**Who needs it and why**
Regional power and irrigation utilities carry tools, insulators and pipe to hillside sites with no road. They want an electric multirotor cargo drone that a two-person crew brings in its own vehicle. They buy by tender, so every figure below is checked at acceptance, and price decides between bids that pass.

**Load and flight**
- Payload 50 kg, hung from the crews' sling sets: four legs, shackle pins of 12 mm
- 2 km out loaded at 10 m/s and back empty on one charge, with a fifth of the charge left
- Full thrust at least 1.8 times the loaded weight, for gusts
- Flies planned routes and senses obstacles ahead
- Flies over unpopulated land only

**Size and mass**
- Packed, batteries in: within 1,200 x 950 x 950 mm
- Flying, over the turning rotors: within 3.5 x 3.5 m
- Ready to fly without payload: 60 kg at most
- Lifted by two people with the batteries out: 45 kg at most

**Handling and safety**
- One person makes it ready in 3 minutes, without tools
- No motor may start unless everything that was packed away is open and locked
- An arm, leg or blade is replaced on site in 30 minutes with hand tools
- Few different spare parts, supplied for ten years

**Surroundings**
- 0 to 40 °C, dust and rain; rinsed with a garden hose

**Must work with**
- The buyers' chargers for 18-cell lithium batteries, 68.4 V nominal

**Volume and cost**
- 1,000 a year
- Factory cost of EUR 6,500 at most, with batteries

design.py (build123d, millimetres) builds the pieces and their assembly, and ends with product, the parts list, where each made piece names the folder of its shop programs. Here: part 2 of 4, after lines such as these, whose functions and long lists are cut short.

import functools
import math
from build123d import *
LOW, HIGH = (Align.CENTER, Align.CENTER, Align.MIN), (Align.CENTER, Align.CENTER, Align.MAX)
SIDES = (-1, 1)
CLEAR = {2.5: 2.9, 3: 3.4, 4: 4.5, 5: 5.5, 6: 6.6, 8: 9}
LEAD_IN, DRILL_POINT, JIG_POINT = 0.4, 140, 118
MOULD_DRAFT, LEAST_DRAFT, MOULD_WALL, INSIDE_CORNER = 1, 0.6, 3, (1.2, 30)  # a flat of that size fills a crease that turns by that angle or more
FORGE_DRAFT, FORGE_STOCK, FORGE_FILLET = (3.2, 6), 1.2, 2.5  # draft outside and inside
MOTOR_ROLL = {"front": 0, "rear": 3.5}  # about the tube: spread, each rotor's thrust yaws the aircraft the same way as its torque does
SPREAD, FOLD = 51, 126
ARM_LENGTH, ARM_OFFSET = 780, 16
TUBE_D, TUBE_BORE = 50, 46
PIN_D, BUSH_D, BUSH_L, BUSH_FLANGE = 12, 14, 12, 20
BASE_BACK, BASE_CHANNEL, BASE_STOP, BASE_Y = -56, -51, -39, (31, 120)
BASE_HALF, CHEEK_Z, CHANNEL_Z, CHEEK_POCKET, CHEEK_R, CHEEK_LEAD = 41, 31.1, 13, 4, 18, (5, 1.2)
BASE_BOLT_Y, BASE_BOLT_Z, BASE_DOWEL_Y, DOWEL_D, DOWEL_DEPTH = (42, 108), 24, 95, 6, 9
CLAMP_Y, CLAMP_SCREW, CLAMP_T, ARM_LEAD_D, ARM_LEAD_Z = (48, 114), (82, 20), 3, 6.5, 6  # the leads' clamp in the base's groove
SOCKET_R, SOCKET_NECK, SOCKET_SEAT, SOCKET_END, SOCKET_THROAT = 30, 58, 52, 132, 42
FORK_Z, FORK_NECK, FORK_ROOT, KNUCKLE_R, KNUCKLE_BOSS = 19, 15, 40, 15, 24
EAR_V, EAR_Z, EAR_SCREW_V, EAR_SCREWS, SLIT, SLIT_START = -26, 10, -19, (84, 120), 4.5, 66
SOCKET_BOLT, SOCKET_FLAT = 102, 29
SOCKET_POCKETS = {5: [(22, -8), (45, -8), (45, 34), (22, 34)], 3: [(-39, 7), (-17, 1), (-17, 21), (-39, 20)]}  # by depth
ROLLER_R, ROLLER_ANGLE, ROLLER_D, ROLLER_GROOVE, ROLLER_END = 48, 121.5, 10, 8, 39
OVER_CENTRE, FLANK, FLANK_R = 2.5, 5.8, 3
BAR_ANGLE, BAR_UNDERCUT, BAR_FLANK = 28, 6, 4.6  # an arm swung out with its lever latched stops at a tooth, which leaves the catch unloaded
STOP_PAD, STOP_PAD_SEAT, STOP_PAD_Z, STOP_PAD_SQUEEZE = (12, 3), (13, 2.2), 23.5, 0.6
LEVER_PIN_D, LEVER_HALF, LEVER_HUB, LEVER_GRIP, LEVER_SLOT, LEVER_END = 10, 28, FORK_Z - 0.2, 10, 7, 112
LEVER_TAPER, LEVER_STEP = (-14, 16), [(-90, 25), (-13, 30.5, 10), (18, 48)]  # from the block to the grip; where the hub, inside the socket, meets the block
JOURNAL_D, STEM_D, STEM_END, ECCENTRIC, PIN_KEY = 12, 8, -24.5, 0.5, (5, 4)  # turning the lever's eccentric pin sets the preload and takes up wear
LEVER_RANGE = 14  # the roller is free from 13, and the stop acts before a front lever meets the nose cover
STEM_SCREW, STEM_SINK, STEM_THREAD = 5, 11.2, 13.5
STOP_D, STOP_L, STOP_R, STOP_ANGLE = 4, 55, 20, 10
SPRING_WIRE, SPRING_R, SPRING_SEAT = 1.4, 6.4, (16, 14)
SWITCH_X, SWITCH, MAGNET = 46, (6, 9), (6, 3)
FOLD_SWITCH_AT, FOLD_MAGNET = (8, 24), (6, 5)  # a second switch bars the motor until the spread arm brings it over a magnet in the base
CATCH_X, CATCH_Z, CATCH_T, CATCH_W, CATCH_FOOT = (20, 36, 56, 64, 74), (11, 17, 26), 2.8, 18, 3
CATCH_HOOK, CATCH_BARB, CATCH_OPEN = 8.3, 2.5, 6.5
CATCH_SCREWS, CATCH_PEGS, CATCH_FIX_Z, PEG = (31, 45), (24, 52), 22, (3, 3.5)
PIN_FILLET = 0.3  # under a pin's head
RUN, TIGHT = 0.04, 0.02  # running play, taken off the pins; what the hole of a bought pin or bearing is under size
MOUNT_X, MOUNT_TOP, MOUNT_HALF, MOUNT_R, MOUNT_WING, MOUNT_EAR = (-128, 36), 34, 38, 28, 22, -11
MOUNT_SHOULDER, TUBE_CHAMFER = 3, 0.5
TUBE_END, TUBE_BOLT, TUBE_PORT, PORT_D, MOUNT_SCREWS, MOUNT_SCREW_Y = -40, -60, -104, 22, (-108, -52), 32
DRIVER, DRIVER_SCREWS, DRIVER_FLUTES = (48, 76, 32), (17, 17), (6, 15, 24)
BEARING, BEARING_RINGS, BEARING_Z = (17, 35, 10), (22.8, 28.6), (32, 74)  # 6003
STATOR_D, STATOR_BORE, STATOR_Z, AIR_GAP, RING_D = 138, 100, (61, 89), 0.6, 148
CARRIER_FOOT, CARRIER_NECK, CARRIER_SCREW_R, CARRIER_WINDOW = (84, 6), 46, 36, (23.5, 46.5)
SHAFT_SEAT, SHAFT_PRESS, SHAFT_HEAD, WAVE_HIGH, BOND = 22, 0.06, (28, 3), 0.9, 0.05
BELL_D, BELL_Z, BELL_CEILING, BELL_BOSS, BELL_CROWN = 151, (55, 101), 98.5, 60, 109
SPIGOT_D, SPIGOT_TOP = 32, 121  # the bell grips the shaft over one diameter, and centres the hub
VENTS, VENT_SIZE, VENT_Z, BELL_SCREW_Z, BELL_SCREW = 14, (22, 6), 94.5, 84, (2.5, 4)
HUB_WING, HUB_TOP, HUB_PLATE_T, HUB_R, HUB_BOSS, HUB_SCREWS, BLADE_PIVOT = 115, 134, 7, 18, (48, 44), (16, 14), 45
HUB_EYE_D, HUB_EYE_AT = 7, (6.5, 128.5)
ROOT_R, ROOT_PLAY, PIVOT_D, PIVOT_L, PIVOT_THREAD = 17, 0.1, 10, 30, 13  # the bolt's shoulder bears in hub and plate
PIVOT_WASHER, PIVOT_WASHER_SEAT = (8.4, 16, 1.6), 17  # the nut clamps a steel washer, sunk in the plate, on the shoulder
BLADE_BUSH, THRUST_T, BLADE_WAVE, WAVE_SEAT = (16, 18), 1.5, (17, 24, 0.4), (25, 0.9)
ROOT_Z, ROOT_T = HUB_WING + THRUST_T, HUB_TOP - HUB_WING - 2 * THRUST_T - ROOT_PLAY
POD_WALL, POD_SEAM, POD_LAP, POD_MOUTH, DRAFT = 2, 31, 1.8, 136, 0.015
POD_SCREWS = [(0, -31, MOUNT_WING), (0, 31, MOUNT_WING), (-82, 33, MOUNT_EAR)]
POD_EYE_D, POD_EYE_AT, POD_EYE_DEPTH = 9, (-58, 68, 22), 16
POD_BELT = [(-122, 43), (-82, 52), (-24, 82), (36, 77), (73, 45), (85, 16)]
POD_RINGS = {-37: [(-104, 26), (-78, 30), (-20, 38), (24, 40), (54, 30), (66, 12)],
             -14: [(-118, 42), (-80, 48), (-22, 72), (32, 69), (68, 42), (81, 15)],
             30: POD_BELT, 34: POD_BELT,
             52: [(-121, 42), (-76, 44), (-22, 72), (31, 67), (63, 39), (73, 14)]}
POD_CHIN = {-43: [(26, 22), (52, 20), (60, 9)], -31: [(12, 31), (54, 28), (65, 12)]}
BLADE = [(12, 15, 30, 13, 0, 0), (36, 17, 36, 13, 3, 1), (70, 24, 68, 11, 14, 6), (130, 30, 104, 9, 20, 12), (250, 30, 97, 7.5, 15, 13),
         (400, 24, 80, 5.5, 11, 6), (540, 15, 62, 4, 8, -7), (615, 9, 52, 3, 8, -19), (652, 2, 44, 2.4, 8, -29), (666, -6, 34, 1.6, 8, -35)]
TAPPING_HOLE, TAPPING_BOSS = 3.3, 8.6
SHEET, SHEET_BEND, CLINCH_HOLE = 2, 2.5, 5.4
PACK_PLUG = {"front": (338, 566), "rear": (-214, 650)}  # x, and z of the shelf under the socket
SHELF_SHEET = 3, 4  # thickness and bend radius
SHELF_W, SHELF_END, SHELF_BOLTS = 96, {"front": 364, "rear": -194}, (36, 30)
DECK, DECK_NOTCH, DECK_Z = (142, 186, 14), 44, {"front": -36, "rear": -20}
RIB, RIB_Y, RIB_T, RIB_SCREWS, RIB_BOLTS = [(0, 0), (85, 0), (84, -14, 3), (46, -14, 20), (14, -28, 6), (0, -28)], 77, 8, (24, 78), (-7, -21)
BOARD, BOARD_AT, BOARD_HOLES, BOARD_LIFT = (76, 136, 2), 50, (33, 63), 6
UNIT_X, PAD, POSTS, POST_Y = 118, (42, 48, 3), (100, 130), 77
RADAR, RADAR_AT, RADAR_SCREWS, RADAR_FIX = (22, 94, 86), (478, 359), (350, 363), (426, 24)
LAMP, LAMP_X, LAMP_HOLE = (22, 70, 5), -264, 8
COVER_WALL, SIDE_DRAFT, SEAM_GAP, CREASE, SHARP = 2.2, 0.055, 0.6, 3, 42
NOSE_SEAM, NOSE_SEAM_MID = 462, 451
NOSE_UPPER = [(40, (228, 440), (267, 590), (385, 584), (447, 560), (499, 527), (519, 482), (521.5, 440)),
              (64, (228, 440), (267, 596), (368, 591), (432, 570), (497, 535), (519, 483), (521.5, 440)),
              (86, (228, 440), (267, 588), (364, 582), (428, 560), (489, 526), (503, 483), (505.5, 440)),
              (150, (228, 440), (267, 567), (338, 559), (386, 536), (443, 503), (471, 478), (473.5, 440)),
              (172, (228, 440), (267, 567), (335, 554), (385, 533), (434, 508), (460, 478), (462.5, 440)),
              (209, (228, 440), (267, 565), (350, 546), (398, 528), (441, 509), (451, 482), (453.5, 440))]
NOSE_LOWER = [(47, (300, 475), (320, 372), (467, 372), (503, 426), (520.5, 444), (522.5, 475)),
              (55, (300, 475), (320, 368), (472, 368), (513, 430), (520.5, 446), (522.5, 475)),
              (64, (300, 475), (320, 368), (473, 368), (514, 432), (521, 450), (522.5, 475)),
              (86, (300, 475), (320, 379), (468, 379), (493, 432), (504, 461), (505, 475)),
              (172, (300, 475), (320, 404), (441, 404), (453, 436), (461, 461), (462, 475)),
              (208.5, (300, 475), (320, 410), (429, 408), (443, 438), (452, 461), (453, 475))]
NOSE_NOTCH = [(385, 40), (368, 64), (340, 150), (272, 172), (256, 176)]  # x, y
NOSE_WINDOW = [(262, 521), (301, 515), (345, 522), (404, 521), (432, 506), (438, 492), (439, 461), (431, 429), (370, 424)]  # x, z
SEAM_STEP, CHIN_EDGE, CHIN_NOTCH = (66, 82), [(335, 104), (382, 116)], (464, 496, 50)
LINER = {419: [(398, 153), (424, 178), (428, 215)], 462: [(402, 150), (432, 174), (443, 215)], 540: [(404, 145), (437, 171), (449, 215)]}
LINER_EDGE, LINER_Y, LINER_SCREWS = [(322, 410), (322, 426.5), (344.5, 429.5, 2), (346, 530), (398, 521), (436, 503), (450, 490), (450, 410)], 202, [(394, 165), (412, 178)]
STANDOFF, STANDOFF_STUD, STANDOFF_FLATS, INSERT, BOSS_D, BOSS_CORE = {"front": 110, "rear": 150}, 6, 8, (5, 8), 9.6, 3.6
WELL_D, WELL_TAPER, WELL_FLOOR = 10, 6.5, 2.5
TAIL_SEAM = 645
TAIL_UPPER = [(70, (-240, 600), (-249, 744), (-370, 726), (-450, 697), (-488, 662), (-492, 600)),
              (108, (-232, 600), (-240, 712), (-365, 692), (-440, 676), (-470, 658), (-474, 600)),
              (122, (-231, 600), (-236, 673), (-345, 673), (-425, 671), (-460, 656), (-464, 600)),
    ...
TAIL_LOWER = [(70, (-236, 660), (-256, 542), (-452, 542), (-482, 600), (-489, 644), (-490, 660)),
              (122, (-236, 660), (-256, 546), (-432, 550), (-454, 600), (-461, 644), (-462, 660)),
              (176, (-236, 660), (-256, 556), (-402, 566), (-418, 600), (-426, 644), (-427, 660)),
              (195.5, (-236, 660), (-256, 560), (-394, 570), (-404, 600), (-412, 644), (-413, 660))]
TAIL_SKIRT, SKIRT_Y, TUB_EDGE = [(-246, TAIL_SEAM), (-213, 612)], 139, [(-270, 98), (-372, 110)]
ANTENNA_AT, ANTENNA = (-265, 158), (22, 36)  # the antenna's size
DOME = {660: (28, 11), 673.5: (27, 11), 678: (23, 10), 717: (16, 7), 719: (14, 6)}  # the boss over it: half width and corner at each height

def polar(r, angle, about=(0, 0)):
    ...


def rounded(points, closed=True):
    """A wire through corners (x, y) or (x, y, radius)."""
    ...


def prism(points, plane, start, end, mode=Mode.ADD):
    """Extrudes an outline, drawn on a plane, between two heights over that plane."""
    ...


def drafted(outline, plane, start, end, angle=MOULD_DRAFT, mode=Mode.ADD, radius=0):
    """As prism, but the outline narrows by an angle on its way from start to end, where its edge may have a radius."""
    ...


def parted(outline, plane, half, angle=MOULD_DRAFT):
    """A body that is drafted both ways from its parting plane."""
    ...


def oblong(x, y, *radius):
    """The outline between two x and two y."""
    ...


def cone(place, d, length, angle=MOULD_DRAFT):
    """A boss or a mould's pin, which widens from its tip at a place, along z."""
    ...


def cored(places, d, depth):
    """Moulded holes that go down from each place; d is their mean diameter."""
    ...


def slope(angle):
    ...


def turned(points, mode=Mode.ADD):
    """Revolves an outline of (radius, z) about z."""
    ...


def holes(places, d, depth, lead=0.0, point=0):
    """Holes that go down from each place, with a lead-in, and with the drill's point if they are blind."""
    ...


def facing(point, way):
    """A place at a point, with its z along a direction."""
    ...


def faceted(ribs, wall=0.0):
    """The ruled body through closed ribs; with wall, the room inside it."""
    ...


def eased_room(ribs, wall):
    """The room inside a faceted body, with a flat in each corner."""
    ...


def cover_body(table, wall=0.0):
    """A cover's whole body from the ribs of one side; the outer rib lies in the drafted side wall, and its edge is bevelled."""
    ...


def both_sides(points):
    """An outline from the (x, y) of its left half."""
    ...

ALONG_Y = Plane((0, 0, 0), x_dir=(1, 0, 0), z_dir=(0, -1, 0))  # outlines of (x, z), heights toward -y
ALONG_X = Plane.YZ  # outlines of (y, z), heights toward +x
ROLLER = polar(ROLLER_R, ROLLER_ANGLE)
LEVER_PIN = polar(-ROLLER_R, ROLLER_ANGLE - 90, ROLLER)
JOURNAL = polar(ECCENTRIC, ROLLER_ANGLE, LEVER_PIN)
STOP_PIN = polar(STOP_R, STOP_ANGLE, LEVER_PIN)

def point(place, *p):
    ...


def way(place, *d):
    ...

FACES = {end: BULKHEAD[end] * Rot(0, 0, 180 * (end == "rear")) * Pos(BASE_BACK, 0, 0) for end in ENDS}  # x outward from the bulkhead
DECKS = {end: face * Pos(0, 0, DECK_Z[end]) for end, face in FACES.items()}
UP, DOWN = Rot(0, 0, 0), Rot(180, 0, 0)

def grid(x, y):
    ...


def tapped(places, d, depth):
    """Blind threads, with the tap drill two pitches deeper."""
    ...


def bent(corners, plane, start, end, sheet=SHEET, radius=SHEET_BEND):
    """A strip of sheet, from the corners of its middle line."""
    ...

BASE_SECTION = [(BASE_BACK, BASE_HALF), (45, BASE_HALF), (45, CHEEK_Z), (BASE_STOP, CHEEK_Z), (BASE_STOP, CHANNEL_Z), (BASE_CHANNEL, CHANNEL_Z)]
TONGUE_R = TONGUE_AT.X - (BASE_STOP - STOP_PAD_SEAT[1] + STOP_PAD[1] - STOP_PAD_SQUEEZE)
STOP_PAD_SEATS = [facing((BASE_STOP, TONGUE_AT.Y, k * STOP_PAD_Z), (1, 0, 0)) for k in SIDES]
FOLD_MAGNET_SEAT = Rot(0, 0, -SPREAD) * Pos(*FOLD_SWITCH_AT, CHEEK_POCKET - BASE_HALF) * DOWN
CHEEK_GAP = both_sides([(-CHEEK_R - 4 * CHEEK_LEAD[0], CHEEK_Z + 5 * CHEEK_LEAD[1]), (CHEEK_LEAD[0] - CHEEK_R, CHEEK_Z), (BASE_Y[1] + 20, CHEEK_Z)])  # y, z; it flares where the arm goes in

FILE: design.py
def make_hinge_base():
    notch, r = ROLLER_ANGLE - SPREAD, (ROLLER_D - RUN) / 2
    in_notch = lambda across, out: polar(out, notch + OVER_CENTRE, polar(across, notch + OVER_CENTRE - 90, polar(ROLLER_R, notch)))
    at_tooth = lambda out: polar(out, BAR_ANGLE - BAR_UNDERCUT, polar(r, BAR_ANGLE - BAR_UNDERCUT + 90, polar(ROLLER_R, BAR_ANGLE)))
    with BuildPart() as base:
        prism(both_sides(BASE_SECTION), ALONG_Y, -BASE_Y[1], CHEEK_R + 4)
        prism([(BASE_BACK, BASE_Y[0]), (BASE_STOP + 2, BASE_Y[0], 6.5), (-14, -CHEEK_R, 16), (20, -CHEEK_R, 22), (43, 6, 16), (*at_tooth(-r - 0.5), r), (*at_tooth(BAR_FLANK), 2), (*in_notch(r + 12, FLANK - 3.5), 30),
               (*in_notch(r, FLANK), FLANK_R), (*in_notch(r, -r - 0.5), r), (*in_notch(-20, -r - 0.5), 10), (BASE_STOP + 3, BASE_Y[1]), (BASE_BACK, BASE_Y[1])],
              Plane.XY, -BASE_HALF, BASE_HALF, Mode.INTERSECT)
        prism(CHEEK_GAP, ALONG_X, BASE_STOP, BASE_SECTION[1][0], Mode.SUBTRACT)
        pockets = [[(15, -6, 3.5), (35, 7, 3.5), (29, 21, 3.5), (14, 9, 3.5)], [(9, 14, 3.5), (31, 31, 3.5), (0, 39, 3.5), (-4, 16, 3.5)],
                   [(-9, 14, 3.5), (-5, 42, 3.5), (-27, 42, 3.5), (-18, 4, 3.5)], [(-12, 47, 3.5), (-36, 104, 3.5), (-51, 104, 3.5), (-51, 47, 3.5)]]
        for k in SIDES:
            for pocket in pockets:
                prism(pocket, Plane.XY, *sorted((k * BASE_HALF, k * (BASE_HALF - CHEEK_POCKET))), Mode.SUBTRACT)
        holes([Pos(0, 0, BASE_HALF), Pos(0, 0, -BASE_HALF) * DOWN], PIN_D, BASE_HALF, LEAD_IN)
        holes([facing((BASE_BACK, y, k * BASE_BOLT_Z), (-1, 0, 0)) for y in BASE_BOLT_Y for k in SIDES], 8, BASE_STOP - BASE_BACK)
        holes([facing((BASE_BACK, BASE_DOWEL_Y, k * BASE_BOLT_Z), (-1, 0, 0)) for k in SIDES], DOWEL_D - TIGHT, BASE_STOP - BASE_BACK, LEAD_IN)
        holes([facing((BASE_BACK, CLAMP_SCREW[0], k * CLAMP_SCREW[1]), (-1, 0, 0)) for k in SIDES], 4, BASE_STOP - BASE_BACK)
        holes(STOP_PAD_SEATS, *STOP_PAD_SEAT)
        holes([FOLD_MAGNET_SEAT], FOLD_MAGNET[0] + 0.1, FOLD_MAGNET[1], LEAD_IN)
    return base.part


def make_lead_clamp():
    """Shuts the base's groove, and grips the arm's leads there, so that folding does not pull on their plug."""
    (start, end), (y, z), x, half = CLAMP_Y, CLAMP_SCREW, BASE_CHANNEL + ARM_LEAD_D, CHANNEL_Z - 0.4
    with BuildPart() as clamp:
        drafted(oblong((start, end), (-half, half), 3), ALONG_X, BASE_STOP, x)
        prism([(x + 2, start), (x, start + 6, 8), (x, end - 6, 8), (x + 2, end), (BASE_STOP, end), (BASE_STOP, start)], Plane.XY, -half, half, Mode.INTERSECT)
        drafted(oblong((y - 6, y + 6), (-z - 6, z + 6), 5), ALONG_X, BASE_STOP, BASE_STOP + CLAMP_T, 2)
        for ends in ((start + 4, y - 6), (y + 6, end - 4)):
            drafted(oblong(ends, (2.5 - half, half - 2.5), 2), ALONG_X, BASE_STOP, x + 2.5, 3, Mode.SUBTRACT)
        drafted(oblong((y - 3.5, y + 3.5), (2.5 - half, half - 2.5), 2), ALONG_X, BASE_STOP + CLAMP_T, x + 2.5, 2, Mode.SUBTRACT)
        holes([facing((BASE_STOP + CLAMP_T, y, k * z), (1, 0, 0)) for k in SIDES], CLEAR[4], CLAMP_T)
    return clamp.part


ALONG_ARM = Pos(0, ARM_OFFSET, 0) * Rot(0, 90, 0)  # z along the tube
FOLD_SWITCH_SEAT = Pos(*FOLD_SWITCH_AT, -SOCKET_FLAT) * DOWN


def socket_head_outline(more):
    """Tongue, knuckle and side, as far as the neck, with so much stock."""
    tip, knuckle, side = TONGUE_R + more, KNUCKLE_R + more, ARM_OFFSET + SOCKET_R + more
    corner_at = lambda a, b: (*polar(tip / math.cos(math.radians(b - a) / 2), (a + b) / 2, LEVER_PIN), tip - 0.05)
    return [(SOCKET_NECK, side), (20 - more / 4, side, 12), (-12 - more / 4, 28 + more, 12), corner_at(92, 172), corner_at(172, 252), (-knuckle * slope(9), -knuckle, knuckle), (SOCKET_NECK, -knuckle)]


def socket_barrel(end):
    """The barrel with its clamp ear, as forged."""
    barrel = Pos(SOCKET_SEAT, 0, 0) * ALONG_ARM * Solid.make_cylinder(SOCKET_R, end - SOCKET_SEAT)
    barrel &= parted(oblong((0, end), (-2 * SOCKET_R, 3 * SOCKET_R)), Plane.XY, SOCKET_FLAT, FORGE_DRAFT[0])
    return barrel + parted(oblong((SOCKET_NECK - 4, end), (EAR_V, ARM_OFFSET), 3), Plane.XY, EAR_Z, FORGE_DRAFT[1])


def socket_forging(stock=FORGE_STOCK):
    """With stock on the head's outline, on the knuckle's bosses and on the barrel's mouth."""
    more = stock + SOCKET_FLAT * slope(FORGE_DRAFT[0])
    with BuildPart() as forging:
        add([parted(socket_head_outline(more), Plane.XY, SOCKET_FLAT, FORGE_DRAFT[0]), socket_barrel(SOCKET_END + more)])
        for turn in (UP, DOWN):
            add(turn * cone(Pos(0, 0, SOCKET_R + stock) * DOWN, KNUCKLE_BOSS, SOCKET_R - FORK_Z, FORGE_DRAFT[1]))
        for depth, pocket in SOCKET_POCKETS.items():
            for k in SIDES:
                drafted([(*p, 3.5) for p in pocket], Plane.XY, k * SOCKET_FLAT, k * (SOCKET_FLAT - depth), FORGE_DRAFT[1], Mode.SUBTRACT, FORGE_FILLET)
    return forging.part


def make_arm_socket():
    side, ear = ARM_OFFSET + SOCKET_R, SOCKET_NECK - 2
    with BuildPart() as socket:
        add(socket_forging())
        prism([(ear + 4, side), *socket_head_outline(0)[1:-1], (ear, -KNUCKLE_R, 8.5), (ear, 2 * EAR_V), (SOCKET_END, 2 * EAR_V), (SOCKET_END, 2 * side), (ear + 4, 2 * side)], Plane.XY, -SOCKET_R, SOCKET_R, Mode.INTERSECT)
        prism(both_sides([(-90, FORK_Z), (14, FORK_Z, 8.5), (26, FORK_NECK, 8.5), (FORK_ROOT, FORK_NECK, 8.5)]), ALONG_Y, -60, 30, Mode.SUBTRACT)
        mouth = [Pos(SOCKET_END, 0, 0) * ALONG_ARM]
        holes(mouth, TUBE_D, SOCKET_END - SOCKET_SEAT, 0.8)
        holes(mouth, SOCKET_THROAT, SOCKET_END - FORK_ROOT + 3)
        prism([(SLIT_START, -SLIT / 2, SLIT / 2 - 0.05), (SOCKET_END, -SLIT / 2), (SOCKET_END, SLIT / 2), (SLIT_START, SLIT / 2, SLIT / 2 - 0.05)], ALONG_Y, 0, -EAR_V, Mode.SUBTRACT)
        holes([Pos(0, 0, SOCKET_R), Pos(0, 0, -SOCKET_R) * DOWN], BUSH_D, SOCKET_R, 1)
        holes([Pos(*JOURNAL, SOCKET_FLAT)], JOURNAL_D, SOCKET_FLAT, LEAD_IN)
        holes([Pos(*JOURNAL, -SOCKET_FLAT) * DOWN], STEM_D + 0.05, SOCKET_FLAT, (STEM_SINK - STEM_D - 0.05) / 2)
        holes([Pos(*STOP_PIN, SOCKET_FLAT), Pos(*STOP_PIN, -SOCKET_FLAT) * DOWN], STOP_D - TIGHT, SOCKET_FLAT, LEAD_IN)
        holes([Pos(SOCKET_BOLT, ARM_OFFSET, SOCKET_R)], CLEAR[5], 2 * SOCKET_R)
        holes([Pos(x, EAR_SCREW_V, SOCKET_R) for x in EAR_SCREWS], 9, SOCKET_R - EAR_Z + 1)
        holes([Pos(x, EAR_SCREW_V, EAR_Z) for x in EAR_SCREWS], CLEAR[5], EAR_Z)
        holes([Pos(x, EAR_SCREW_V, 0) for x in EAR_SCREWS], 5, SOCKET_R)
        tapped([facing((x, side, CATCH_FIX_Z), (0, 1, 0)) for x in CATCH_SCREWS], 3, 8)
        holes([facing((x, side, CATCH_FIX_Z), (0, 1, 0)) for x in CATCH_PEGS], PEG[0] + 0.2, PEG[1] + 0.5, point=DRILL_POINT)
        holes([facing((SWITCH_X, side, 0), (0, 1, 0))], SWITCH[0] + 0.1, SWITCH[1] + 1)
        holes([FOLD_SWITCH_SEAT], SWITCH[0] + 0.1, SOCKET_FLAT - FORK_Z, LEAD_IN)
    return socket.part


LEVER_INSIDE = ARM_OFFSET + SOCKET_R + 1


def lever_side(stock=0):
    """The lever seen from outside: a tall block that tapers to the grip."""
    (start, end), rise = LEVER_TAPER, LEVER_HALF - LEVER_GRIP
    return both_sides([(-100, LEVER_HALF + stock), (start - stock * (end - start) / rise, LEVER_HALF + stock), (end, LEVER_GRIP, 6), (LEVER_END + 20, LEVER_GRIP)])


def make_lock_lever():
    """A finger under the stop pin ends its swing."""
    rest, finger = ARM_OFFSET + SOCKET_R, STOP_ANGLE - LEVER_RANGE
    at_finger = lambda r, s: polar(s, finger - 90, polar(r, finger, LEVER_PIN))
    with BuildPart() as lever:
        prism([(*at_finger(STOP_R + 2.5, STOP_D / 2), 1), (*at_finger(STOP_R + 2.5, 7), 3), (*polar(11.2, 235, LEVER_PIN), 8.8), (*polar(11.2, 161, LEVER_PIN), 8.8), (ROLLER[0] - 4.5, ROLLER[1] + 9.5, 12), (14, rest + 8.5, 40),
               (76, rest + 7.5, 60), (LEVER_END, rest + 18, 2.5), (LEVER_END + 1, rest + 12, 2.5), (76, rest + 1.5, 6), (70, rest, 3), (62, rest, 3), (56, LEVER_INSIDE, 6), (18, LEVER_INSIDE, 14),
               (ROLLER[0] + 8, ROLLER[1] - 8.5, 12), (*polar(STOP_R - 2.8, STOP_ANGLE + 10, LEVER_PIN), 2.2), (*at_finger(STOP_R - 2.8, STOP_D / 2), 2.2)], Plane.XY, -LEVER_HALF, LEVER_HALF)
        prism(lever_side(), ALONG_Y, -100, 0, Mode.INTERSECT)
        for k in SIDES:
            prism([*LEVER_STEP, (LEVER_STEP[-1][0], 0), (LEVER_STEP[0][0], 0)], Plane.XY, *sorted((k * LEVER_HUB, k * LEVER_HALF)), Mode.SUBTRACT)
        prism([(-90, 0), (0, 0), (0, LEVER_PIN[1] + SPRING_SEAT[1]), (-90, LEVER_PIN[1] + SPRING_SEAT[1])], Plane.XY, -LEVER_SLOT, LEVER_SLOT, Mode.SUBTRACT)
        for at, z in ((LEVER_PIN, LEVER_HUB), (ROLLER, LEVER_HALF)):
            holes([Pos(*at, z), Pos(*at, -z) * DOWN], LEVER_PIN_D, z, LEAD_IN)
        holes([facing((SWITCH_X, LEVER_INSIDE, 0), (0, -1, 0))], MAGNET[0] + 0.1, MAGNET[1])
    return lever.part


def make_lever_catch():
    """An arm beside the lever, on a foot with two pegs. Its barb is square, under a 30 degree lead-in."""
    (start, root, heel, head, end), (low, slot, high), side = CATCH_X, CATCH_Z, ARM_OFFSET + SOCKET_R
    tip, top, hook, foot, lean = LEVER_GRIP - CATCH_BARB, side + CATCH_W, side + CATCH_HOOK, side + CATCH_FOOT, slope(LEAST_DRAFT)
    nose = hook + 0.8 + (low - tip) / slope(30)
    with BuildPart() as catch:
        prism([(side, low + CATCH_HOOK * lean), (hook, low), (top + 3, low + (top + 3 - hook) * lean), (top + 3, low + CATCH_T - CATCH_W * lean), (foot, low + CATCH_T), (side, low + CATCH_T)], ALONG_X, start, end)
        prism([(start, side), (root, side), (root + 4, side + 1), (end, side + 1, 1), (end - 0.3, top + 2, 1), (root, top, 20), (start + 0.3, side + 12, 3)], Plane.XY, 0, high, Mode.INTERSECT)
        prism([(start, low + 1), (root, low + 1), (root, slot, 1), (heel, slot, 1), (heel, high, 1), (start, high, 1)], ALONG_Y, -foot, -side)
        for x in (start + 0.5, root - 2):
            add(prism([(foot, low + 1), (side + 11, low + 1), (side + 11, low + CATCH_T), (foot, slot + 1)], ALONG_X, x - 1, x + 3, Mode.PRIVATE)
                & drafted(oblong((x, x + 2), (0, high)), ALONG_Y, -foot, -top, mode=Mode.PRIVATE))
        add(prism([(hook, low + 1), (hook, tip), (hook + 0.8, tip), (nose, low), (nose, low + 1)], ALONG_X, head, end, Mode.PRIVATE)
            & drafted(oblong((head, end - 0.5), (0, high)), ALONG_Y, -hook, -top, mode=Mode.PRIVATE))
        add([cone(facing((x, side - PEG[1], CATCH_FIX_Z), (0, 1, 0)), PEG[0] - 0.1, PEG[1]) for x in CATCH_PEGS])
        holes([facing((x, foot, CATCH_FIX_Z), (0, 1, 0)) for x in CATCH_SCREWS], CLEAR[3], CATCH_FOOT)
    return catch.part


E_CLIPS = {8: (16, 1), 9: (18.5, 1.1)}  # groove: outside, thickness


def pin_outline(d, grip, head, groove):
    """A headed pin that hangs from z = 0, with a groove for an E-clip under its grip."""
    r, wide = (d - RUN) / 2, E_CLIPS[groove][1] + 0.05
    end = -grip - 0.2 - wide - 2.5
    return [(0, head[1]), (head[0] / 2 - 0.5, head[1]), (head[0] / 2, head[1] - 0.5), (head[0] / 2, 0), (r, 0, PIN_FILLET), (r, -grip - 0.2), (groove / 2, -grip - 0.2),
            (groove / 2, -grip - 0.2 - wide), (r, -grip - 0.2 - wide), (r, end + 0.8), (r - 0.5, end), (0, end)]


FOLD_PIN = pin_outline(PIN_D, 2 * BASE_HALF, (18, 3), 9)
JOURNAL_Z = (FORK_Z + 0.1, SOCKET_FLAT)
SMALL_PIN = [(0, STEM_END), (STEM_D / 2 - 0.6, STEM_END), (STEM_D / 2, STEM_END + 0.6), (STEM_D / 2, JOURNAL_Z[0]), ((JOURNAL_D - RUN) / 2, JOURNAL_Z[0]),
             ((JOURNAL_D - RUN) / 2, JOURNAL_Z[1] - 0.5), ((JOURNAL_D - RUN) / 2 - 0.5, JOURNAL_Z[1]), (0, JOURNAL_Z[1])]
# The roller's grooves lie next to the cheeks, where it is hardly bent
ROLLER_SEAT = LEVER_HALF + 0.2
ROLLER_BODY, ROLLER_CLIP = (ROLLER_D - RUN) / 2, (ROLLER_SEAT, ROLLER_SEAT + 0.05 + E_CLIPS[ROLLER_GROOVE][1])
ROLLER_HALF = [(ROLLER_BODY, ROLLER_CLIP[0]), (ROLLER_GROOVE / 2, ROLLER_CLIP[0]), (ROLLER_GROOVE / 2, ROLLER_CLIP[1]), (ROLLER_BODY, ROLLER_CLIP[1]),
               (ROLLER_BODY, ROLLER_END - 0.5), (ROLLER_BODY - 0.5, ROLLER_END), (0, ROLLER_END)]
LOCK_ROLLER = [*ROLLER_HALF[::-1], *[(r, -z) for r, z in ROLLER_HALF]]


def lathe_part(outline):
    with BuildPart() as piece:
        turned(outline)
    return piece.part


def make_fold_pin():
    return lathe_part(FOLD_PIN)


def make_lever_pin():
    """The lever turns on its eccentric middle; a countersunk screw in the stem clamps the setting."""
    with BuildPart() as pin:
        turned(SMALL_PIN)
        with Locations((-ECCENTRIC, 0, -FORK_Z)):
            Cylinder((LEVER_PIN_D - RUN) / 2, FORK_Z + JOURNAL_Z[0], align=LOW)
        tapped([Pos(0, 0, STEM_END) * DOWN], STEM_SCREW, STEM_THREAD)
        holes([Pos(0, 0, JOURNAL_Z[1])], PIN_KEY[0], PIN_KEY[1] + 1, point=DRILL_POINT)
        with BuildSketch(Plane.XY.offset(JOURNAL_Z[1])):
            RegularPolygon(PIN_KEY[0] / 2 + 0.05, 6, major_radius=False)
        extrude(amount=-PIN_KEY[1], mode=Mode.SUBTRACT)
    return pin.part


def make_lock_roller():
    return lathe_part(LOCK_ROLLER)


def spring_legs():
    """Root and tip of the leg on the stop pin, and of the leg that lifts the lever."""
    z, (x, y) = LEVER_SLOT - 0.6 - SPRING_WIRE / 2, (SPRING_SEAT[0], SPRING_SEAT[1] - SPRING_WIRE / 2)
    on_pin = STOP_ANGLE + math.degrees(math.asin((SPRING_R + (STOP_D + SPRING_WIRE) / 2) / STOP_R))
    on_lever = math.degrees(math.atan2(y, x) - math.asin(SPRING_R / math.hypot(x, y)))
    root = polar(SPRING_R, on_pin - 90)
    return [[Vector(*p, -z / 2) for p in (root, polar(STOP_R, on_pin, root))], [Vector(*p, z / 2) for p in (polar(SPRING_R, on_lever + 90), (x, y))]]


def make_lever_spring():
    with BuildPart() as spring:
        Cylinder(SPRING_R + SPRING_WIRE / 2 + 0.05, 2 * LEVER_SLOT - 1.2)
        for root, tip in spring_legs():
            with Locations(facing(root, tip - root)):
                Cylinder(SPRING_WIRE / 2, (tip - root).length, align=LOW)
        Cylinder(SPRING_R - SPRING_WIRE / 2 - 0.05, 2 * LEVER_SLOT, mode=Mode.SUBTRACT)
    return spring.part


def arm_tube(roll):
    with BuildPart() as tube:
        with BuildSketch(ALONG_X.offset(SOCKET_SEAT)):
            Circle((TUBE_D - RUN) / 2)
            Circle(TUBE_BORE / 2, mode=Mode.SUBTRACT)
        extrude(amount=ARM_LENGTH + TUBE_END - SOCKET_SEAT)
        chamfer(tube.edges().filter_by(GeomType.CIRCLE).group_by(SortBy.RADIUS)[-1], TUBE_CHAMFER)
        holes([Pos(SOCKET_BOLT, 0, TUBE_D), Rot(roll, 0, 0) * Pos(ARM_LENGTH + TUBE_BOLT, 0, TUBE_D)], CLEAR[5], 2 * TUBE_D)
        holes([Rot(roll, 0, 0) * Pos(ARM_LENGTH + TUBE_PORT, 0, TUBE_D)], PORT_D, TUBE_D)
    return tube.part


def make_arm_tube():
    return arm_tube(MOTOR_ROLL["front"])


def make_rear_right_tube():
    return arm_tube(-MOTOR_ROLL["rear"])


def make_rear_left_tube():
    return arm_tube(MOTOR_ROLL["rear"])


# Motor and propeller

CARRIER_SCREWS = [polar(CARRIER_SCREW_R, a) for a in (60, 120, 240, 300)]
MOUNT_SLIT, MOUNT_SOLE, MOUNT_RING = 3, -MOUNT_R - 0.5, TUBE_END + MOUNT_SHOULDER


def mount_section(half=MOUNT_HALF):
    """Across the motor mount: a ring with a clamping ear under a table. Its round side is as forged."""
    flank = polar(MOUNT_R, 180 + FORGE_DRAFT[0])
    root = flank[0] - (MOUNT_WING - flank[1]) * slope(FORGE_DRAFT[0])
    with BuildSketch() as section:
        Circle(MOUNT_R)
        add(Face(rounded([(-half, MOUNT_TOP), (-half, MOUNT_WING), (root, MOUNT_WING, 3), flank, (-14, -23), (-7, MOUNT_SOLE, 3), (7, MOUNT_SOLE, 3), (14, -23),
                          (20, MOUNT_EAR), (half, MOUNT_EAR), (half, MOUNT_TOP)])))
    return section.sketch


def make_motor_mount():
    with BuildPart() as mount:
        extrude(ALONG_X.offset(MOUNT_X[0]) * mount_section(), MOUNT_X[1] - MOUNT_X[0], dir=(1, 0, 0))
        holes([facing((MOUNT_X[0], 0, 0), (-1, 0, 0))], TUBE_D, TUBE_END - MOUNT_X[0], 1)
        holes([facing((MOUNT_X[0], 0, 0), (-1, 0, 0))], TUBE_BORE, MOUNT_RING + 6 - MOUNT_X[0])
        prism([(MOUNT_RING, -50), (60, -50), (60, 50), (MOUNT_RING, 50)], Plane.XY, -40, MOUNT_WING, Mode.SUBTRACT)
        prism([(MOUNT_X[0], 0), (MOUNT_RING, 0), (MOUNT_RING, MOUNT_HALF), (MOUNT_X[0], MOUNT_HALF)], Plane.XY, -MOUNT_SLIT / 2, MOUNT_SLIT / 2, Mode.SUBTRACT)
        chamfer(mount.edges().filter_by(Axis.Z).group_by(Axis.X)[-1], 15)
        top = lambda spots: [Pos(*p, MOUNT_TOP) for p in spots]
        holes(top([(0, 0)]), BEARING[1] + 0.1, MOUNT_TOP - BEARING_Z[0], LEAD_IN)
        holes(top([(0, 0)]), BEARING_RINGS[1] + 2, MOUNT_TOP)
        holes(top([(TUBE_PORT, 0)]), PORT_D, MOUNT_TOP)
        holes(top([*CARRIER_SCREWS, (TUBE_BOLT, 0)]), 5, MOUNT_TOP - MOUNT_WING + 2)
        holes(top((TUBE_PORT + x, y) for x, y in grid(*DRIVER_SCREWS)), 4, MOUNT_TOP - 8)
        holes([Pos(p) * DOWN for p in POD_SCREWS], 4, MOUNT_TOP - MOUNT_WING)
        holes([Pos(TUBE_BOLT, 0, MOUNT_SOLE) * DOWN], CLEAR[5], 10)
        holes([Pos(x, MOUNT_SCREW_Y, MOUNT_EAR) * DOWN for x in MOUNT_SCREWS], CLEAR[5], -MOUNT_EAR)
        tapped([Pos(x, MOUNT_SCREW_Y, MOUNT_SLIT / 2) * DOWN for x in MOUNT_SCREWS], 5, 14)
    return mount.part


CARRIER_TOP, CARRIER_BORE = BEARING_Z[1] + BEARING[2], BEARING[1] - TIGHT  # N7
CARRIER = [(BEARING[1] / 2 + LEAD_IN, MOUNT_TOP), (CARRIER_FOOT[0] / 2, MOUNT_TOP), (CARRIER_FOOT[0] / 2, MOUNT_TOP + CARRIER_FOOT[1]), (CARRIER_NECK / 2, MOUNT_TOP + CARRIER_FOOT[1]),
           (CARRIER_NECK / 2, STATOR_Z[0] - 3), (STATOR_BORE / 2 + 2, STATOR_Z[0] - 3), (STATOR_BORE / 2 + 2, STATOR_Z[0]), (STATOR_BORE / 2 - BOND, STATOR_Z[0]), (STATOR_BORE / 2 - BOND, STATOR_Z[1] - 1),
           (STATOR_BORE / 2 - 0.5, STATOR_Z[1]), (BEARING_RINGS[1] / 2 + 1, STATOR_Z[1]), (BEARING_RINGS[1] / 2 + 1, CARRIER_TOP), (CARRIER_BORE / 2, CARRIER_TOP), (CARRIER_BORE / 2, MOUNT_TOP + LEAD_IN)]


def make_stator_carrier():
    inner, outer = CARRIER_WINDOW
    with BuildPart() as carrier:
        turned(CARRIER)
        with BuildSketch(Plane.XY.offset(STATOR_Z[0] - 3)) as windows:
            Circle(outer)
            Circle(inner, mode=Mode.SUBTRACT)
            with PolarLocations(0, 3, 30, 180):
                Rectangle(2 * STATOR_BORE, 5, mode=Mode.SUBTRACT)
            fillet(windows.vertices(), 5.5)
        extrude(amount=STATOR_Z[1] - STATOR_Z[0] + 3, mode=Mode.SUBTRACT)
        holes([Pos(*p, MOUNT_TOP + CARRIER_FOOT[1]) for p in CARRIER_SCREWS], CLEAR[5], CARRIER_FOOT[1])
    return carrier.part


SPACER_L = BEARING_Z[1] - BEARING_Z[0] - BEARING[2]
BEARING_SPACER = [(15.3, 0), (BEARING[1] / 2 - 0.4, 0), (BEARING[1] / 2 - 0.1, 0.3), (BEARING[1] / 2 - 0.1, SPACER_L - 0.3), (BEARING[1] / 2 - 0.4, SPACER_L), (15.3, SPACER_L)]
SHAFT = [(0, BEARING_Z[0]), (BEARING[0] / 2 - 0.5, BEARING_Z[0]), (BEARING[0] / 2, BEARING_Z[0] + 1), (BEARING[0] / 2, CARRIER_TOP + WAVE_HIGH), (SHAFT_SEAT / 2 - 0.1, CARRIER_TOP + WAVE_HIGH),
         (SHAFT_SEAT / 2 - 0.1, BELL_CEILING - 1), ((SHAFT_SEAT + SHAFT_PRESS) / 2, BELL_CEILING), ((SHAFT_SEAT + SHAFT_PRESS) / 2, SPIGOT_TOP), (SHAFT_HEAD[0] / 2, SPIGOT_TOP),
         (SHAFT_HEAD[0] / 2, SPIGOT_TOP + SHAFT_HEAD[1] - 0.5), (SHAFT_HEAD[0] / 2 - 0.5, SPIGOT_TOP + SHAFT_HEAD[1]), (0, SPIGOT_TOP + SHAFT_HEAD[1])]
SHAFT_THREAD = 18
RING_Z = (STATOR_Z[0] - 2, STATOR_Z[1] + 1)
SPIGOT_R = SPIGOT_D / 2 - 0.06  # the pressed shaft swells it by 0.04
BELL_SCREWS = [Rot(0, 0, (k + 0.5) * 360 / VENTS) * facing((BELL_D / 2, 0, BELL_SCREW_Z), (1, 0, 0)) for k in range(0, VENTS, 2)]
BELL = [(RING_D / 2 + LEAD_IN, BELL_Z[0]), (BELL_D / 2, BELL_Z[0]), (BELL_D / 2, BELL_Z[1] - 2), (BELL_D / 2 - 2, BELL_Z[1]), (BELL_BOSS / 2 + 5, BELL_Z[1]), (BELL_BOSS / 2, BELL_CROWN),
        (SPIGOT_R, BELL_CROWN), (SPIGOT_R, SPIGOT_TOP - 0.5), (SPIGOT_R - 0.5, SPIGOT_TOP),
        (SHAFT_SEAT / 2 + 0.8, SPIGOT_TOP), (SHAFT_SEAT / 2, SPIGOT_TOP - 0.8), (SHAFT_SEAT / 2, BELL_CEILING), (RING_D / 2 - 1.5, BELL_CEILING), (RING_D / 2 - 1.5, RING_Z[1]), (RING_D / 2, RING_Z[1]), (RING_D / 2, BELL_Z[0] + LEAD_IN)]


def make_bearing_spacer():
    return lathe_part(BEARING_SPACER)


def make_motor_shaft():
    with BuildPart() as shaft:
        turned(SHAFT)
        tapped([Pos(0, 0, BEARING_Z[0]) * DOWN], 8, SHAFT_THREAD)
    return shaft.part


def make_motor_bell():
    with BuildPart() as bell:
        turned(BELL)
        for k in range(VENTS):
            with BuildSketch(Plane(Rot(0, 0, k * 360 / VENTS) * Plane((RING_D / 2 - 6, 0, VENT_Z), x_dir=(0, 1, 0), z_dir=(1, 0, 0)).location)):
                SlotOverall(*VENT_SIZE)
            extrude(amount=12, mode=Mode.SUBTRACT)
        holes([Pos(*p, BELL_CROWN) for p in grid(*HUB_SCREWS)], 5, BELL_CROWN - BELL_CEILING)
        holes(BELL_SCREWS, CLEAR[BELL_SCREW[0]], BELL_SCREW[1])
    return bell.part


def hub_bar(z, high):
    x, y = HUB_BOSS[0] / 2, HUB_BOSS[1] / 2
    half = [(-HUB_R, BLADE_PIVOT + HUB_R, HUB_R - 0.01), (-HUB_R, y + 8, 10), (-x, y, 6)]
    return prism([*both_sides(half), *[(-p[0], *p[1:]) for p in both_sides(half)[::-1]]], Plane.XY, z, z + high)


def make_propeller_hub():
    with BuildPart() as hub:
        hub_bar(BELL_CROWN, HUB_WING - BELL_CROWN)
        with BuildSketch(Plane.XY.offset(HUB_WING)):
            RectangleRounded(HUB_BOSS[0] - 2, HUB_BOSS[1], 5)
        extrude(amount=HUB_TOP - HUB_WING)
        holes([Pos(0, 0, BELL_CROWN) * DOWN], SPIGOT_D, SPIGOT_TOP - BELL_CROWN + SHAFT_HEAD[1] + 0.2, 0.8)
        holes([Pos(0, 0, HUB_TOP)], 24, HUB_TOP - BELL_CROWN)
        holes([Pos(*p, HUB_TOP) for p in grid(*HUB_SCREWS)], CLEAR[5], HUB_TOP - BELL_CROWN)
        holes([Pos(0, k * BLADE_PIVOT, BELL_CROWN) * DOWN for k in SIDES], PIVOT_D + 0.05, HUB_WING - BELL_CROWN, LEAD_IN)
        holes([facing((HUB_BOSS[0] / 2 - 1, k * HUB_EYE_AT[0], HUB_EYE_AT[1]), (1, 0, 0)) for k in SIDES], HUB_EYE_D, HUB_BOSS[0])
    return hub.part

HUB_SCREW_SEAT, SHOULDER_TOP = HUB_TOP + 3, BELL_CROWN + PIVOT_L


def make_hub_plate():
    with BuildPart() as plate:
        hub_bar(HUB_TOP, HUB_PLATE_T)
        top = lambda spots: [Pos(*p, HUB_TOP + HUB_PLATE_T) for p in spots]
        holes(top([(0, 0)]), 20, HUB_PLATE_T)
        holes(top(grid(*HUB_SCREWS)), CLEAR[5], HUB_PLATE_T)
        holes(top(grid(*HUB_SCREWS)), 9.5, HUB_TOP + HUB_PLATE_T - HUB_SCREW_SEAT)
        holes(top((0, k * BLADE_PIVOT) for k in SIDES), PIVOT_WASHER_SEAT, HUB_TOP + HUB_PLATE_T - SHOULDER_TOP)
        holes([Pos(0, k * BLADE_PIVOT, HUB_TOP) * DOWN for k in SIDES], PIVOT_D + 0.05, HUB_PLATE_T, LEAD_IN)
    return plate.part


def blade(turn):
    aerofoil = [(1, 0.06), (0.7, 0.3), (0.35, 0.5), (0.1, 0.36), (0, 0), (0.1, -0.36), (0.35, -0.5), (0.7, -0.3), (1, -0.06)]
    stations = []
    for span, lead, chord, thick, pitch, rise in BLADE:
        camber = 1.4 * thick * min(pitch / 14, 1)
        spots = [point(Pos(span, lead, rise) * Rot(pitch, 0, 0), 0, -chord * f, thick * h + camber * f * (1 - f)) for f, h in aerofoil]
        spots = [Vector(p.X, turn * p.Y, p.Z) for p in spots]
        stations.append(Wire([Edge.make_spline(spots, parameters=list(range(len(spots)))), Edge.make_line(spots[-1], spots[0])]))
    with BuildPart() as piece:
        add(Solid.make_loft(stations))
        Cylinder(ROOT_R, ROOT_T)
        holes([Pos(0, 0, ROOT_T)], BLADE_BUSH[0] - 2 * TIGHT, 2 * ROOT_T)
        holes([Pos(0, 0, ROOT_T / 2)], *WAVE_SEAT)
    return piece.part


def make_blade_ccw():
    return blade(1)


def make_blade_cw():
    return blade(-1)


def make_blade_bush():
    bore, r, z = (PIVOT_D + RUN) / 2, BLADE_BUSH[0] / 2, BLADE_BUSH[1] / 2
    return lathe_part(both_sides([(bore, z - 0.5), (bore + 0.5, z), (r - 0.3, z), (r, z - 0.3)]))


POD_SEAT = 2.5


def pod_ribs(rings):
    return [[(x, y, z) for x, y in both_sides(ring)] for z, ring in rings.items()]


def pod_body(rings):
    return faceted(pod_ribs(rings))


def pod_room(rings):
    return eased_room(pod_ribs(rings), POD_WALL)


def pod_lap(play):
    """The inner half of the wall at the seam: the shell's tongue, and the rim's rebate."""
    return extrude(Plane.XY.offset(POD_SEAM) * offset(Face(rounded(both_sides(POD_BELT))), play - POD_WALL / 2, kind=Kind.INTERSECTION, mode=Mode.PRIVATE), POD_LAP + play, dir=(0, 0, 1), mode=Mode.PRIVATE)


def pod_cone(r, z):
    """A drafted round, from under the pod up to a height."""
    low = min(POD_CHIN) - 1
    return Solid.make_cone(r + DRAFT * (z - low), r, z - low, Plane.XY.offset(low))


def pod_screw_wells():
    return [Pos(x, y) * pod_cone(4, z - POD_SEAT) for x, y, z in POD_SCREWS]


def pod_moulding():
    with BuildPart() as room:
        add([pod_room(POD_RINGS), pod_room(POD_CHIN)])
        add([Pos(x, y) * pod_cone(4 + POD_WALL, z) for x, y, z in POD_SCREWS], mode=Mode.SUBTRACT)
    with BuildPart() as pod:
        add([pod_body(POD_RINGS), pod_body(POD_CHIN)])
        split(bisect_by=Plane.XY.offset(POD_SEAM), keep=Keep.BOTTOM)
        add(pod_lap(0))
        add([room.part, *pod_screw_wells()], mode=Mode.SUBTRACT)
        holes([Pos(p) for p in POD_SCREWS], CLEAR[4], POD_SEAT)
        notch = [(MOUNT_HALF + 1.4, POD_SEAM + 4), (MOUNT_HALF + 0.6, MOUNT_EAR - 2), (9, MOUNT_SOLE - 1.5)]
        prism([*notch, *[(-y, z) for y, z in notch[::-1]]], ALONG_X, -140, -100, Mode.SUBTRACT)
        holes([Pos(x, 0, min(POD_RINGS) + POD_WALL) for x in (-80, -30, 0)], 6, POD_WALL)  # drains
    return pod.part


POD_EYES = [facing((POD_EYE_AT[0], k * POD_EYE_AT[1], POD_EYE_AT[2]), (0, k, 0)) for k in SIDES]


def make_pod_shell():
    with BuildPart() as pod:
        add(pod_moulding())
        holes(POD_EYES, POD_EYE_D, POD_EYE_DEPTH)
    return pod.part


def pod_rim_gap():
    """Where the rim is open for the motor's controller and leads."""
    gap = [(MOUNT_HALF + 1.4, POD_SEAM - 1), (MOUNT_HALF + 1, max(POD_RINGS) + 1)]
    return prism([*gap, *[(-y, z) for y, z in gap[::-1]]], ALONG_X, -140, -50, Mode.PRIVATE)


def make_pod_rim():
    with BuildPart() as rim:
        add(pod_body(POD_RINGS))
        split(bisect_by=Plane.XY.offset(POD_SEAM))
        add([pod_room(POD_RINGS), pod_lap(0.1), pod_rim_gap()], mode=Mode.SUBTRACT)
        holes([Pos(0, 0, max(POD_RINGS))], POD_MOUTH, POD_WALL + INSIDE_CORNER[0])
    return rim.part


def make_stator():
    with BuildPart() as stator:
        turned([(STATOR_BORE / 2, STATOR_Z[0] + 0.5), (STATOR_BORE / 2 + 0.5, STATOR_Z[0]), (53, STATOR_Z[0]), (54, STATOR_Z[0] - 5), (65, STATOR_Z[0] - 5), (66, STATOR_Z[0]), (STATOR_D / 2, STATOR_Z[0]),
                (STATOR_D / 2, STATOR_Z[1]), (66, STATOR_Z[1]), (65, STATOR_Z[1] + 5), (54, STATOR_Z[1] + 5), (53, STATOR_Z[1]), (STATOR_BORE / 2, STATOR_Z[1])])
        with Locations((0, 0, STATOR_Z[0] - 6)):
            with PolarLocations(64, 36, 5):
                Box(16, 1.6, 40, align=LOW, mode=Mode.SUBTRACT)
    return stator.part


def ring(bore, d, high, z=0):
    return lathe_part([(bore / 2, z), (d / 2, z), (d / 2, z + high), (bore / 2, z + high)])


RING_TAPS = [screw * Pos(0, 0, (RING_D - BELL_D) / 2) for screw in BELL_SCREWS]


def make_magnet_ring():
    bore, r = STATOR_D / 2 + AIR_GAP, RING_D / 2 - BOND
    with BuildPart() as magnets:
        turned([(bore, RING_Z[0]), (r, RING_Z[0]), (r, RING_Z[1] - 0.5), (r - 0.5, RING_Z[1]), (bore, RING_Z[1])])
        holes(RING_TAPS, BELL_SCREW[0], 3.5)
    return magnets.part


def make_motor_driver():
    x, y, z = DRIVER
    with BuildPart() as driver:
        with BuildSketch():
            RectangleRounded(x, y, 3)
        extrude(amount=z)
        chamfer(driver.edges().group_by(Axis.Z)[-1], 2)
        with Locations((4, 0, z)):
            with GridLocations(1, 7, 1, 9):
                Box(x, 4, 7, align=HIGH, mode=Mode.SUBTRACT)
        with Locations(*[(0, k * y / 2, h) for k in SIDES for h in DRIVER_FLUTES]):
            Box(x - 10, 3, 6, mode=Mode.SUBTRACT)
        holes([Pos(*p, z) for p in grid(*DRIVER_SCREWS)], 8, z - 8)
        holes([Pos(*p, z) for p in grid(*DRIVER_SCREWS)], CLEAR[4], z)
    return driver.part


# Covers

COVERS = {"nose": NOSE_UPPER, "chin": NOSE_LOWER, "tail": TAIL_UPPER, "tub": TAIL_LOWER}
SIDE_WALL = (188, 220)
EDGE_R = 6.5
NOSE_CUTOUT = both_sides([(200, 240), (NOSE_NOTCH[-1][0], 240), NOSE_NOTCH[-1], *[(*p, EDGE_R) if k else p for k, p in enumerate(NOSE_NOTCH[-2::-1])]])
NOSE_WINDOW_CUTOUT = [(200, NOSE_WINDOW[0][1]), *[(*p, EDGE_R) for p in NOSE_WINDOW[:-1]], NOSE_WINDOW[-1], (200, NOSE_WINDOW[-1][1])]
CHIN_CUTOUT = both_sides([(280, 240), (CHIN_EDGE[1][0], 240), (*CHIN_EDGE[1], EDGE_R), CHIN_EDGE[0]])
CHIN_HOLE = [(x, y, EDGE_R) for x, y in both_sides([(CHIN_NOTCH[0], CHIN_NOTCH[2]), (CHIN_NOTCH[1], CHIN_NOTCH[2])])]
TUB_CUTOUT = both_sides([(-220, 240), (TUB_EDGE[1][0], 240), (*TUB_EDGE[1], EDGE_R), TUB_EDGE[0]])
SKIRT_CUTOUT = [(-520, TAIL_SEAM), (*TAIL_SKIRT[0], EDGE_R), TAIL_SKIRT[1], (TAIL_SKIRT[1][0], 590), (-520, 590)]
RECESS_CUTOUT = [(-SKIRT_Y - 1, 590), (-SKIRT_Y, TAIL_SEAM, 10), (SKIRT_Y, TAIL_SEAM, 10), (SKIRT_Y + 1, 590)]
TAIL_CUTOUT = [(-240, 590), (-240, TAIL_SEAM), (240, TAIL_SEAM), (240, 590)]


def seam_cutout(gap, beyond):
    """All that lies to one side of the seam between nose and chin, seen from the front."""
    half = [(SEAM_STEP[0], NOSE_SEAM_MID + gap, EDGE_R), (SEAM_STEP[1], NOSE_SEAM + gap, EDGE_R), (240, NOSE_SEAM + gap), (240, NOSE_SEAM + beyond)]
    return [*half, *[(-p[0], *p[1:]) for p in half[::-1]]]


NOSE_SEAM_CUTOUT, CHIN_SEAM_CUTOUT = seam_cutout(0, -60), seam_cutout(-SEAM_GAP, 60)


@functools.cache
def cover_room(name, wall):
    return cover_body(COVERS[name], wall)


def post_places(end):
    return [DECKS[end] * Pos(x, k * POST_Y, 0) for x in POSTS for k in SIDES]


def plumb(place, z):
    """The point at a height over a place, with the aircraft's own axes."""
    return Pos(point(place, 0, 0, z))


def beside_tray(place, low, high):
    """A slab that lies parallel to a tray, round one of its posts."""
    return place * Pos(-2 * POST_Y, -POST_Y, low) * Solid.make_box(4 * POST_Y, 2 * POST_Y, high - low)


def wells(end, wall=0.0):
    """The ways to the cover screws, wide enough for a key that follows the tray's tilt; with wall, their outsides."""
    seat = -SHEET - WELL_FLOOR
    return [cone(plumb(p, seat) * Pos(0, 0, 5) * DOWN, WELL_D + 2 * wall - 10 * slope(WELL_TAPER), 90, WELL_TAPER) & beside_tray(p, -120, -SHEET if wall else seat) for p in post_places(end)]


def domes(wall=0.0):
    ring = lambda a, c: both_sides([(-a, a - c), (c - a, a), (a - c, a), (a, a - c)])
    return [faceted([[(ANTENNA_AT[0] + x, k * ANTENNA_AT[1] + y, z) for x, y in ring(*size)] for z, size in DOME.items()], wall) for k in SIDES]


def cover_skin(name):
    """A cover's outside, as a solid."""
    body = cover_room(name, 0)
    if name in ("chin", "tub"):
        return body - wells("front" if name == "chin" else "rear")
    return body + domes() if name == "tail" else body


def upper_cover(name, end):
    """A shell with four cored bosses for the standoffs' inserts."""
    high, room = STANDOFF[end], cover_room(name, COVER_WALL)
    with BuildPart() as hollow:
        add([room, *(domes(COVER_WALL) if name == "tail" else [])])
        for post in post_places(end):
            foot = plumb(post, high + INSERT[1] / 2) * Pos(0, 0, -INSERT[1])
            pin = foot * Solid.make_cone(BOSS_CORE / 2, BOSS_CORE / 2 - 50 * slope(LEAST_DRAFT), 50)
            add((cone(foot, BOSS_D, 50) & beside_tray(post, high, 2 * high)) - pin, mode=Mode.SUBTRACT)
    return cover_skin(name) - hollow.part


def insert_seats(end):
    return [post * Pos(0, 0, STANDOFF[end]) * DOWN for post in post_places(end)]


def lower_cover(name, end, bosses=()):
    with BuildPart() as cover:
        add(cover_skin(name))
        add(cover_room(name, COVER_WALL) - [*wells(end, COVER_WALL), *bosses], mode=Mode.SUBTRACT)
        holes([plumb(post, -SHEET - WELL_FLOOR / 2) * Pos(0, 0, WELL_FLOOR) for post in post_places(end)], 5, 2 * WELL_FLOOR)
    return cover.part


def nose_moulding():
    with BuildPart() as cover:
        add(upper_cover("nose", "front"))
        prism(NOSE_SEAM_CUTOUT, ALONG_X, 200, 600, Mode.SUBTRACT)
        prism(NOSE_CUTOUT, Plane.XY, 400, 700, Mode.SUBTRACT)
        for k in SIDES:
            prism(NOSE_WINDOW_CUTOUT, ALONG_Y, *sorted(k * y for y in SIDE_WALL), Mode.SUBTRACT)
    return cover.part


def make_nose_cover():
    with BuildPart() as cover:
        add(nose_moulding())
        holes(insert_seats("front"), INSERT[0], INSERT[1] + 0.5, point=JIG_POINT)
    return cover.part


CHIN_FLOOR, LINER_FLOOR = NOSE_LOWER[0][2][1], min(LINER)
RADAR_BOSSES = [Pos(RADAR_FIX[0], k * RADAR_FIX[1], CHIN_FLOOR + 13) for k in SIDES]
LINER_BOSSES = [Pos(x, k * y, LINER_FLOOR) for k in SIDES for x, y in LINER_SCREWS]


def make_chin_cover():
    with BuildPart() as cover:
        add(lower_cover("chin", "front", [cone(p * DOWN, TAPPING_BOSS, 24) for p in RADAR_BOSSES + LINER_BOSSES]))
        prism(CHIN_SEAM_CUTOUT, ALONG_X, 200, 600, Mode.SUBTRACT)
        prism(CHIN_CUTOUT, Plane.XY, 300, 500, Mode.SUBTRACT)
        prism(CHIN_HOLE, Plane.XY, 300, 430, Mode.SUBTRACT)
        for k in SIDES:
            prism(NOSE_WINDOW_CUTOUT, ALONG_Y, *sorted(k * y for y in SIDE_WALL), Mode.SUBTRACT)
        cored(RADAR_BOSSES, TAPPING_HOLE, 14)
        cored(LINER_BOSSES, TAPPING_HOLE, 11.6)
    return cover.part


def liner_ribs(side):
    back = LINER_EDGE[0][0] - 20
    return [[(x, side * y, z) for x, y in [(back, ring[0][1] - 4), *ring, (back, ring[-1][1])]] for z, ring in LINER.items()]


def hinge_liner(side):
    with BuildPart() as liner:
        add(faceted(liner_ribs(side)))
        add(eased_room(liner_ribs(side), COVER_WALL), mode=Mode.SUBTRACT)
        prism(LINER_EDGE, ALONG_Y, *sorted((0, -side * LINER_Y)), Mode.INTERSECT)
        holes([Pos(x, side * y, LINER_FLOOR + COVER_WALL) for x, y in LINER_SCREWS], CLEAR[4], COVER_WALL)
    return liner.part


def make_hinge_liner_right():
    return hinge_liner(-1)


def make_hinge_liner_left():
    return hinge_liner(1)


LAMP_SLOPE = math.degrees(math.atan2(TAIL_UPPER[0][2][1] - TAIL_UPPER[0][3][1], TAIL_UPPER[0][2][0] - TAIL_UPPER[0][3][0]))
LAMP_PLACE = Pos(LAMP_X, 0, TAIL_UPPER[0][2][1] + (LAMP_X - TAIL_UPPER[0][2][0]) * slope(LAMP_SLOPE)) * Rot(0, -LAMP_SLOPE, 0)
ANTENNAS = [Pos(ANTENNA_AT[0], k * ANTENNA_AT[1], max(DOME) - COVER_WALL - ANTENNA[1]) for k in SIDES]


def tail_moulding():
    with BuildPart() as cover:
        add(upper_cover("tail", "rear"))
        prism(TAIL_CUTOUT, ALONG_X, -520, -300, Mode.SUBTRACT)
        prism(RECESS_CUTOUT, ALONG_X, -300, -140, Mode.SUBTRACT)
        split(bisect_by=Plane.XY.offset(TAIL_SKIRT[1][1]))
        for k in SIDES:
            prism(SKIRT_CUTOUT, ALONG_Y, *sorted(k * y for y in SIDE_WALL), Mode.SUBTRACT)
    return cover.part


def make_tail_cover():
    with BuildPart() as cover:
        add(tail_moulding())
        holes(insert_seats("rear"), INSERT[0], INSERT[1] + 0.5, point=JIG_POINT)
        holes([Pos(LAMP_PLACE.position) * Pos(0, 0, 5)], LAMP_HOLE, 12)
    return cover.part


def make_tail_tub():
    with BuildPart() as cover:
        add(lower_cover("tub", "rear"))
        split(bisect_by=Plane.XY.offset(TAIL_SEAM - SEAM_GAP), keep=Keep.BOTTOM)
        prism(TUB_CUTOUT, Plane.XY, 500, 700, Mode.SUBTRACT)
    return cover.part


def standoff(end):
    high = STANDOFF[end]
    with BuildPart() as post:
        with BuildSketch():
            RegularPolygon(STANDOFF_FLATS / 2, 6, major_radius=False)
        extrude(amount=high)
        Cylinder(2, high + STANDOFF_STUD, align=LOW)
        holes([DOWN], 4, 10)
    return post.part


# Electrics


def make_deck_rib():
    with BuildPart() as rib:
        prism(RIB, Plane.XY, 0, RIB_T)
        tapped([facing((x, 0, RIB_T / 2), (0, 1, 0)) for x in RIB_SCREWS], 4, 9.5)
        tapped([facing((0, y, RIB_T / 2), (-1, 0, 0)) for y in RIB_BOLTS], 4, 10)
    return rib.part


def make_electronics_tray():
    long, wide, high = DECK
    with BuildPart() as tray:
        add(bent([(-wide / 2, high), (-wide / 2, -SHEET / 2), (wide / 2, -SHEET / 2), (wide / 2, high)], ALONG_X, 6, long))
        for k in SIDES:  # the arms' leads leave here
            prism([(0, k * wide), (0, k * (wide / 2 - 6)), (DECK_NOTCH, k * (wide / 2 - 6)), (DECK_NOTCH, k * wide)], Plane.XY, -SHEET, high, Mode.SUBTRACT)
        holes([Pos(x, k * RIB_Y, 0) for x in RIB_SCREWS for k in SIDES], CLEAR[4], SHEET)
        holes([Pos(BOARD_AT + x, y, 0) for x, y in grid(*BOARD_HOLES)], 4.2, SHEET)
        holes([Pos(x, k * POST_Y, 0) for x in POSTS for k in SIDES], CLEAR[4], SHEET)
    return tray.part


def shelf_corners(end):
    """The middle line of a socket shelf: up the bulkhead, then level."""
    low, up = point(FACES[end], SHELF_SHEET[0] / 2, 0, SHELF_BOLTS[1] - 9), way(FACES[end], 0, 0, 1)
    z = PACK_PLUG[end][1] - SHELF_SHEET[0] / 2
    return [(low.X, low.Z), (low.X + up.X * (z - low.Z) / up.Z, z), (SHELF_END[end], z)]
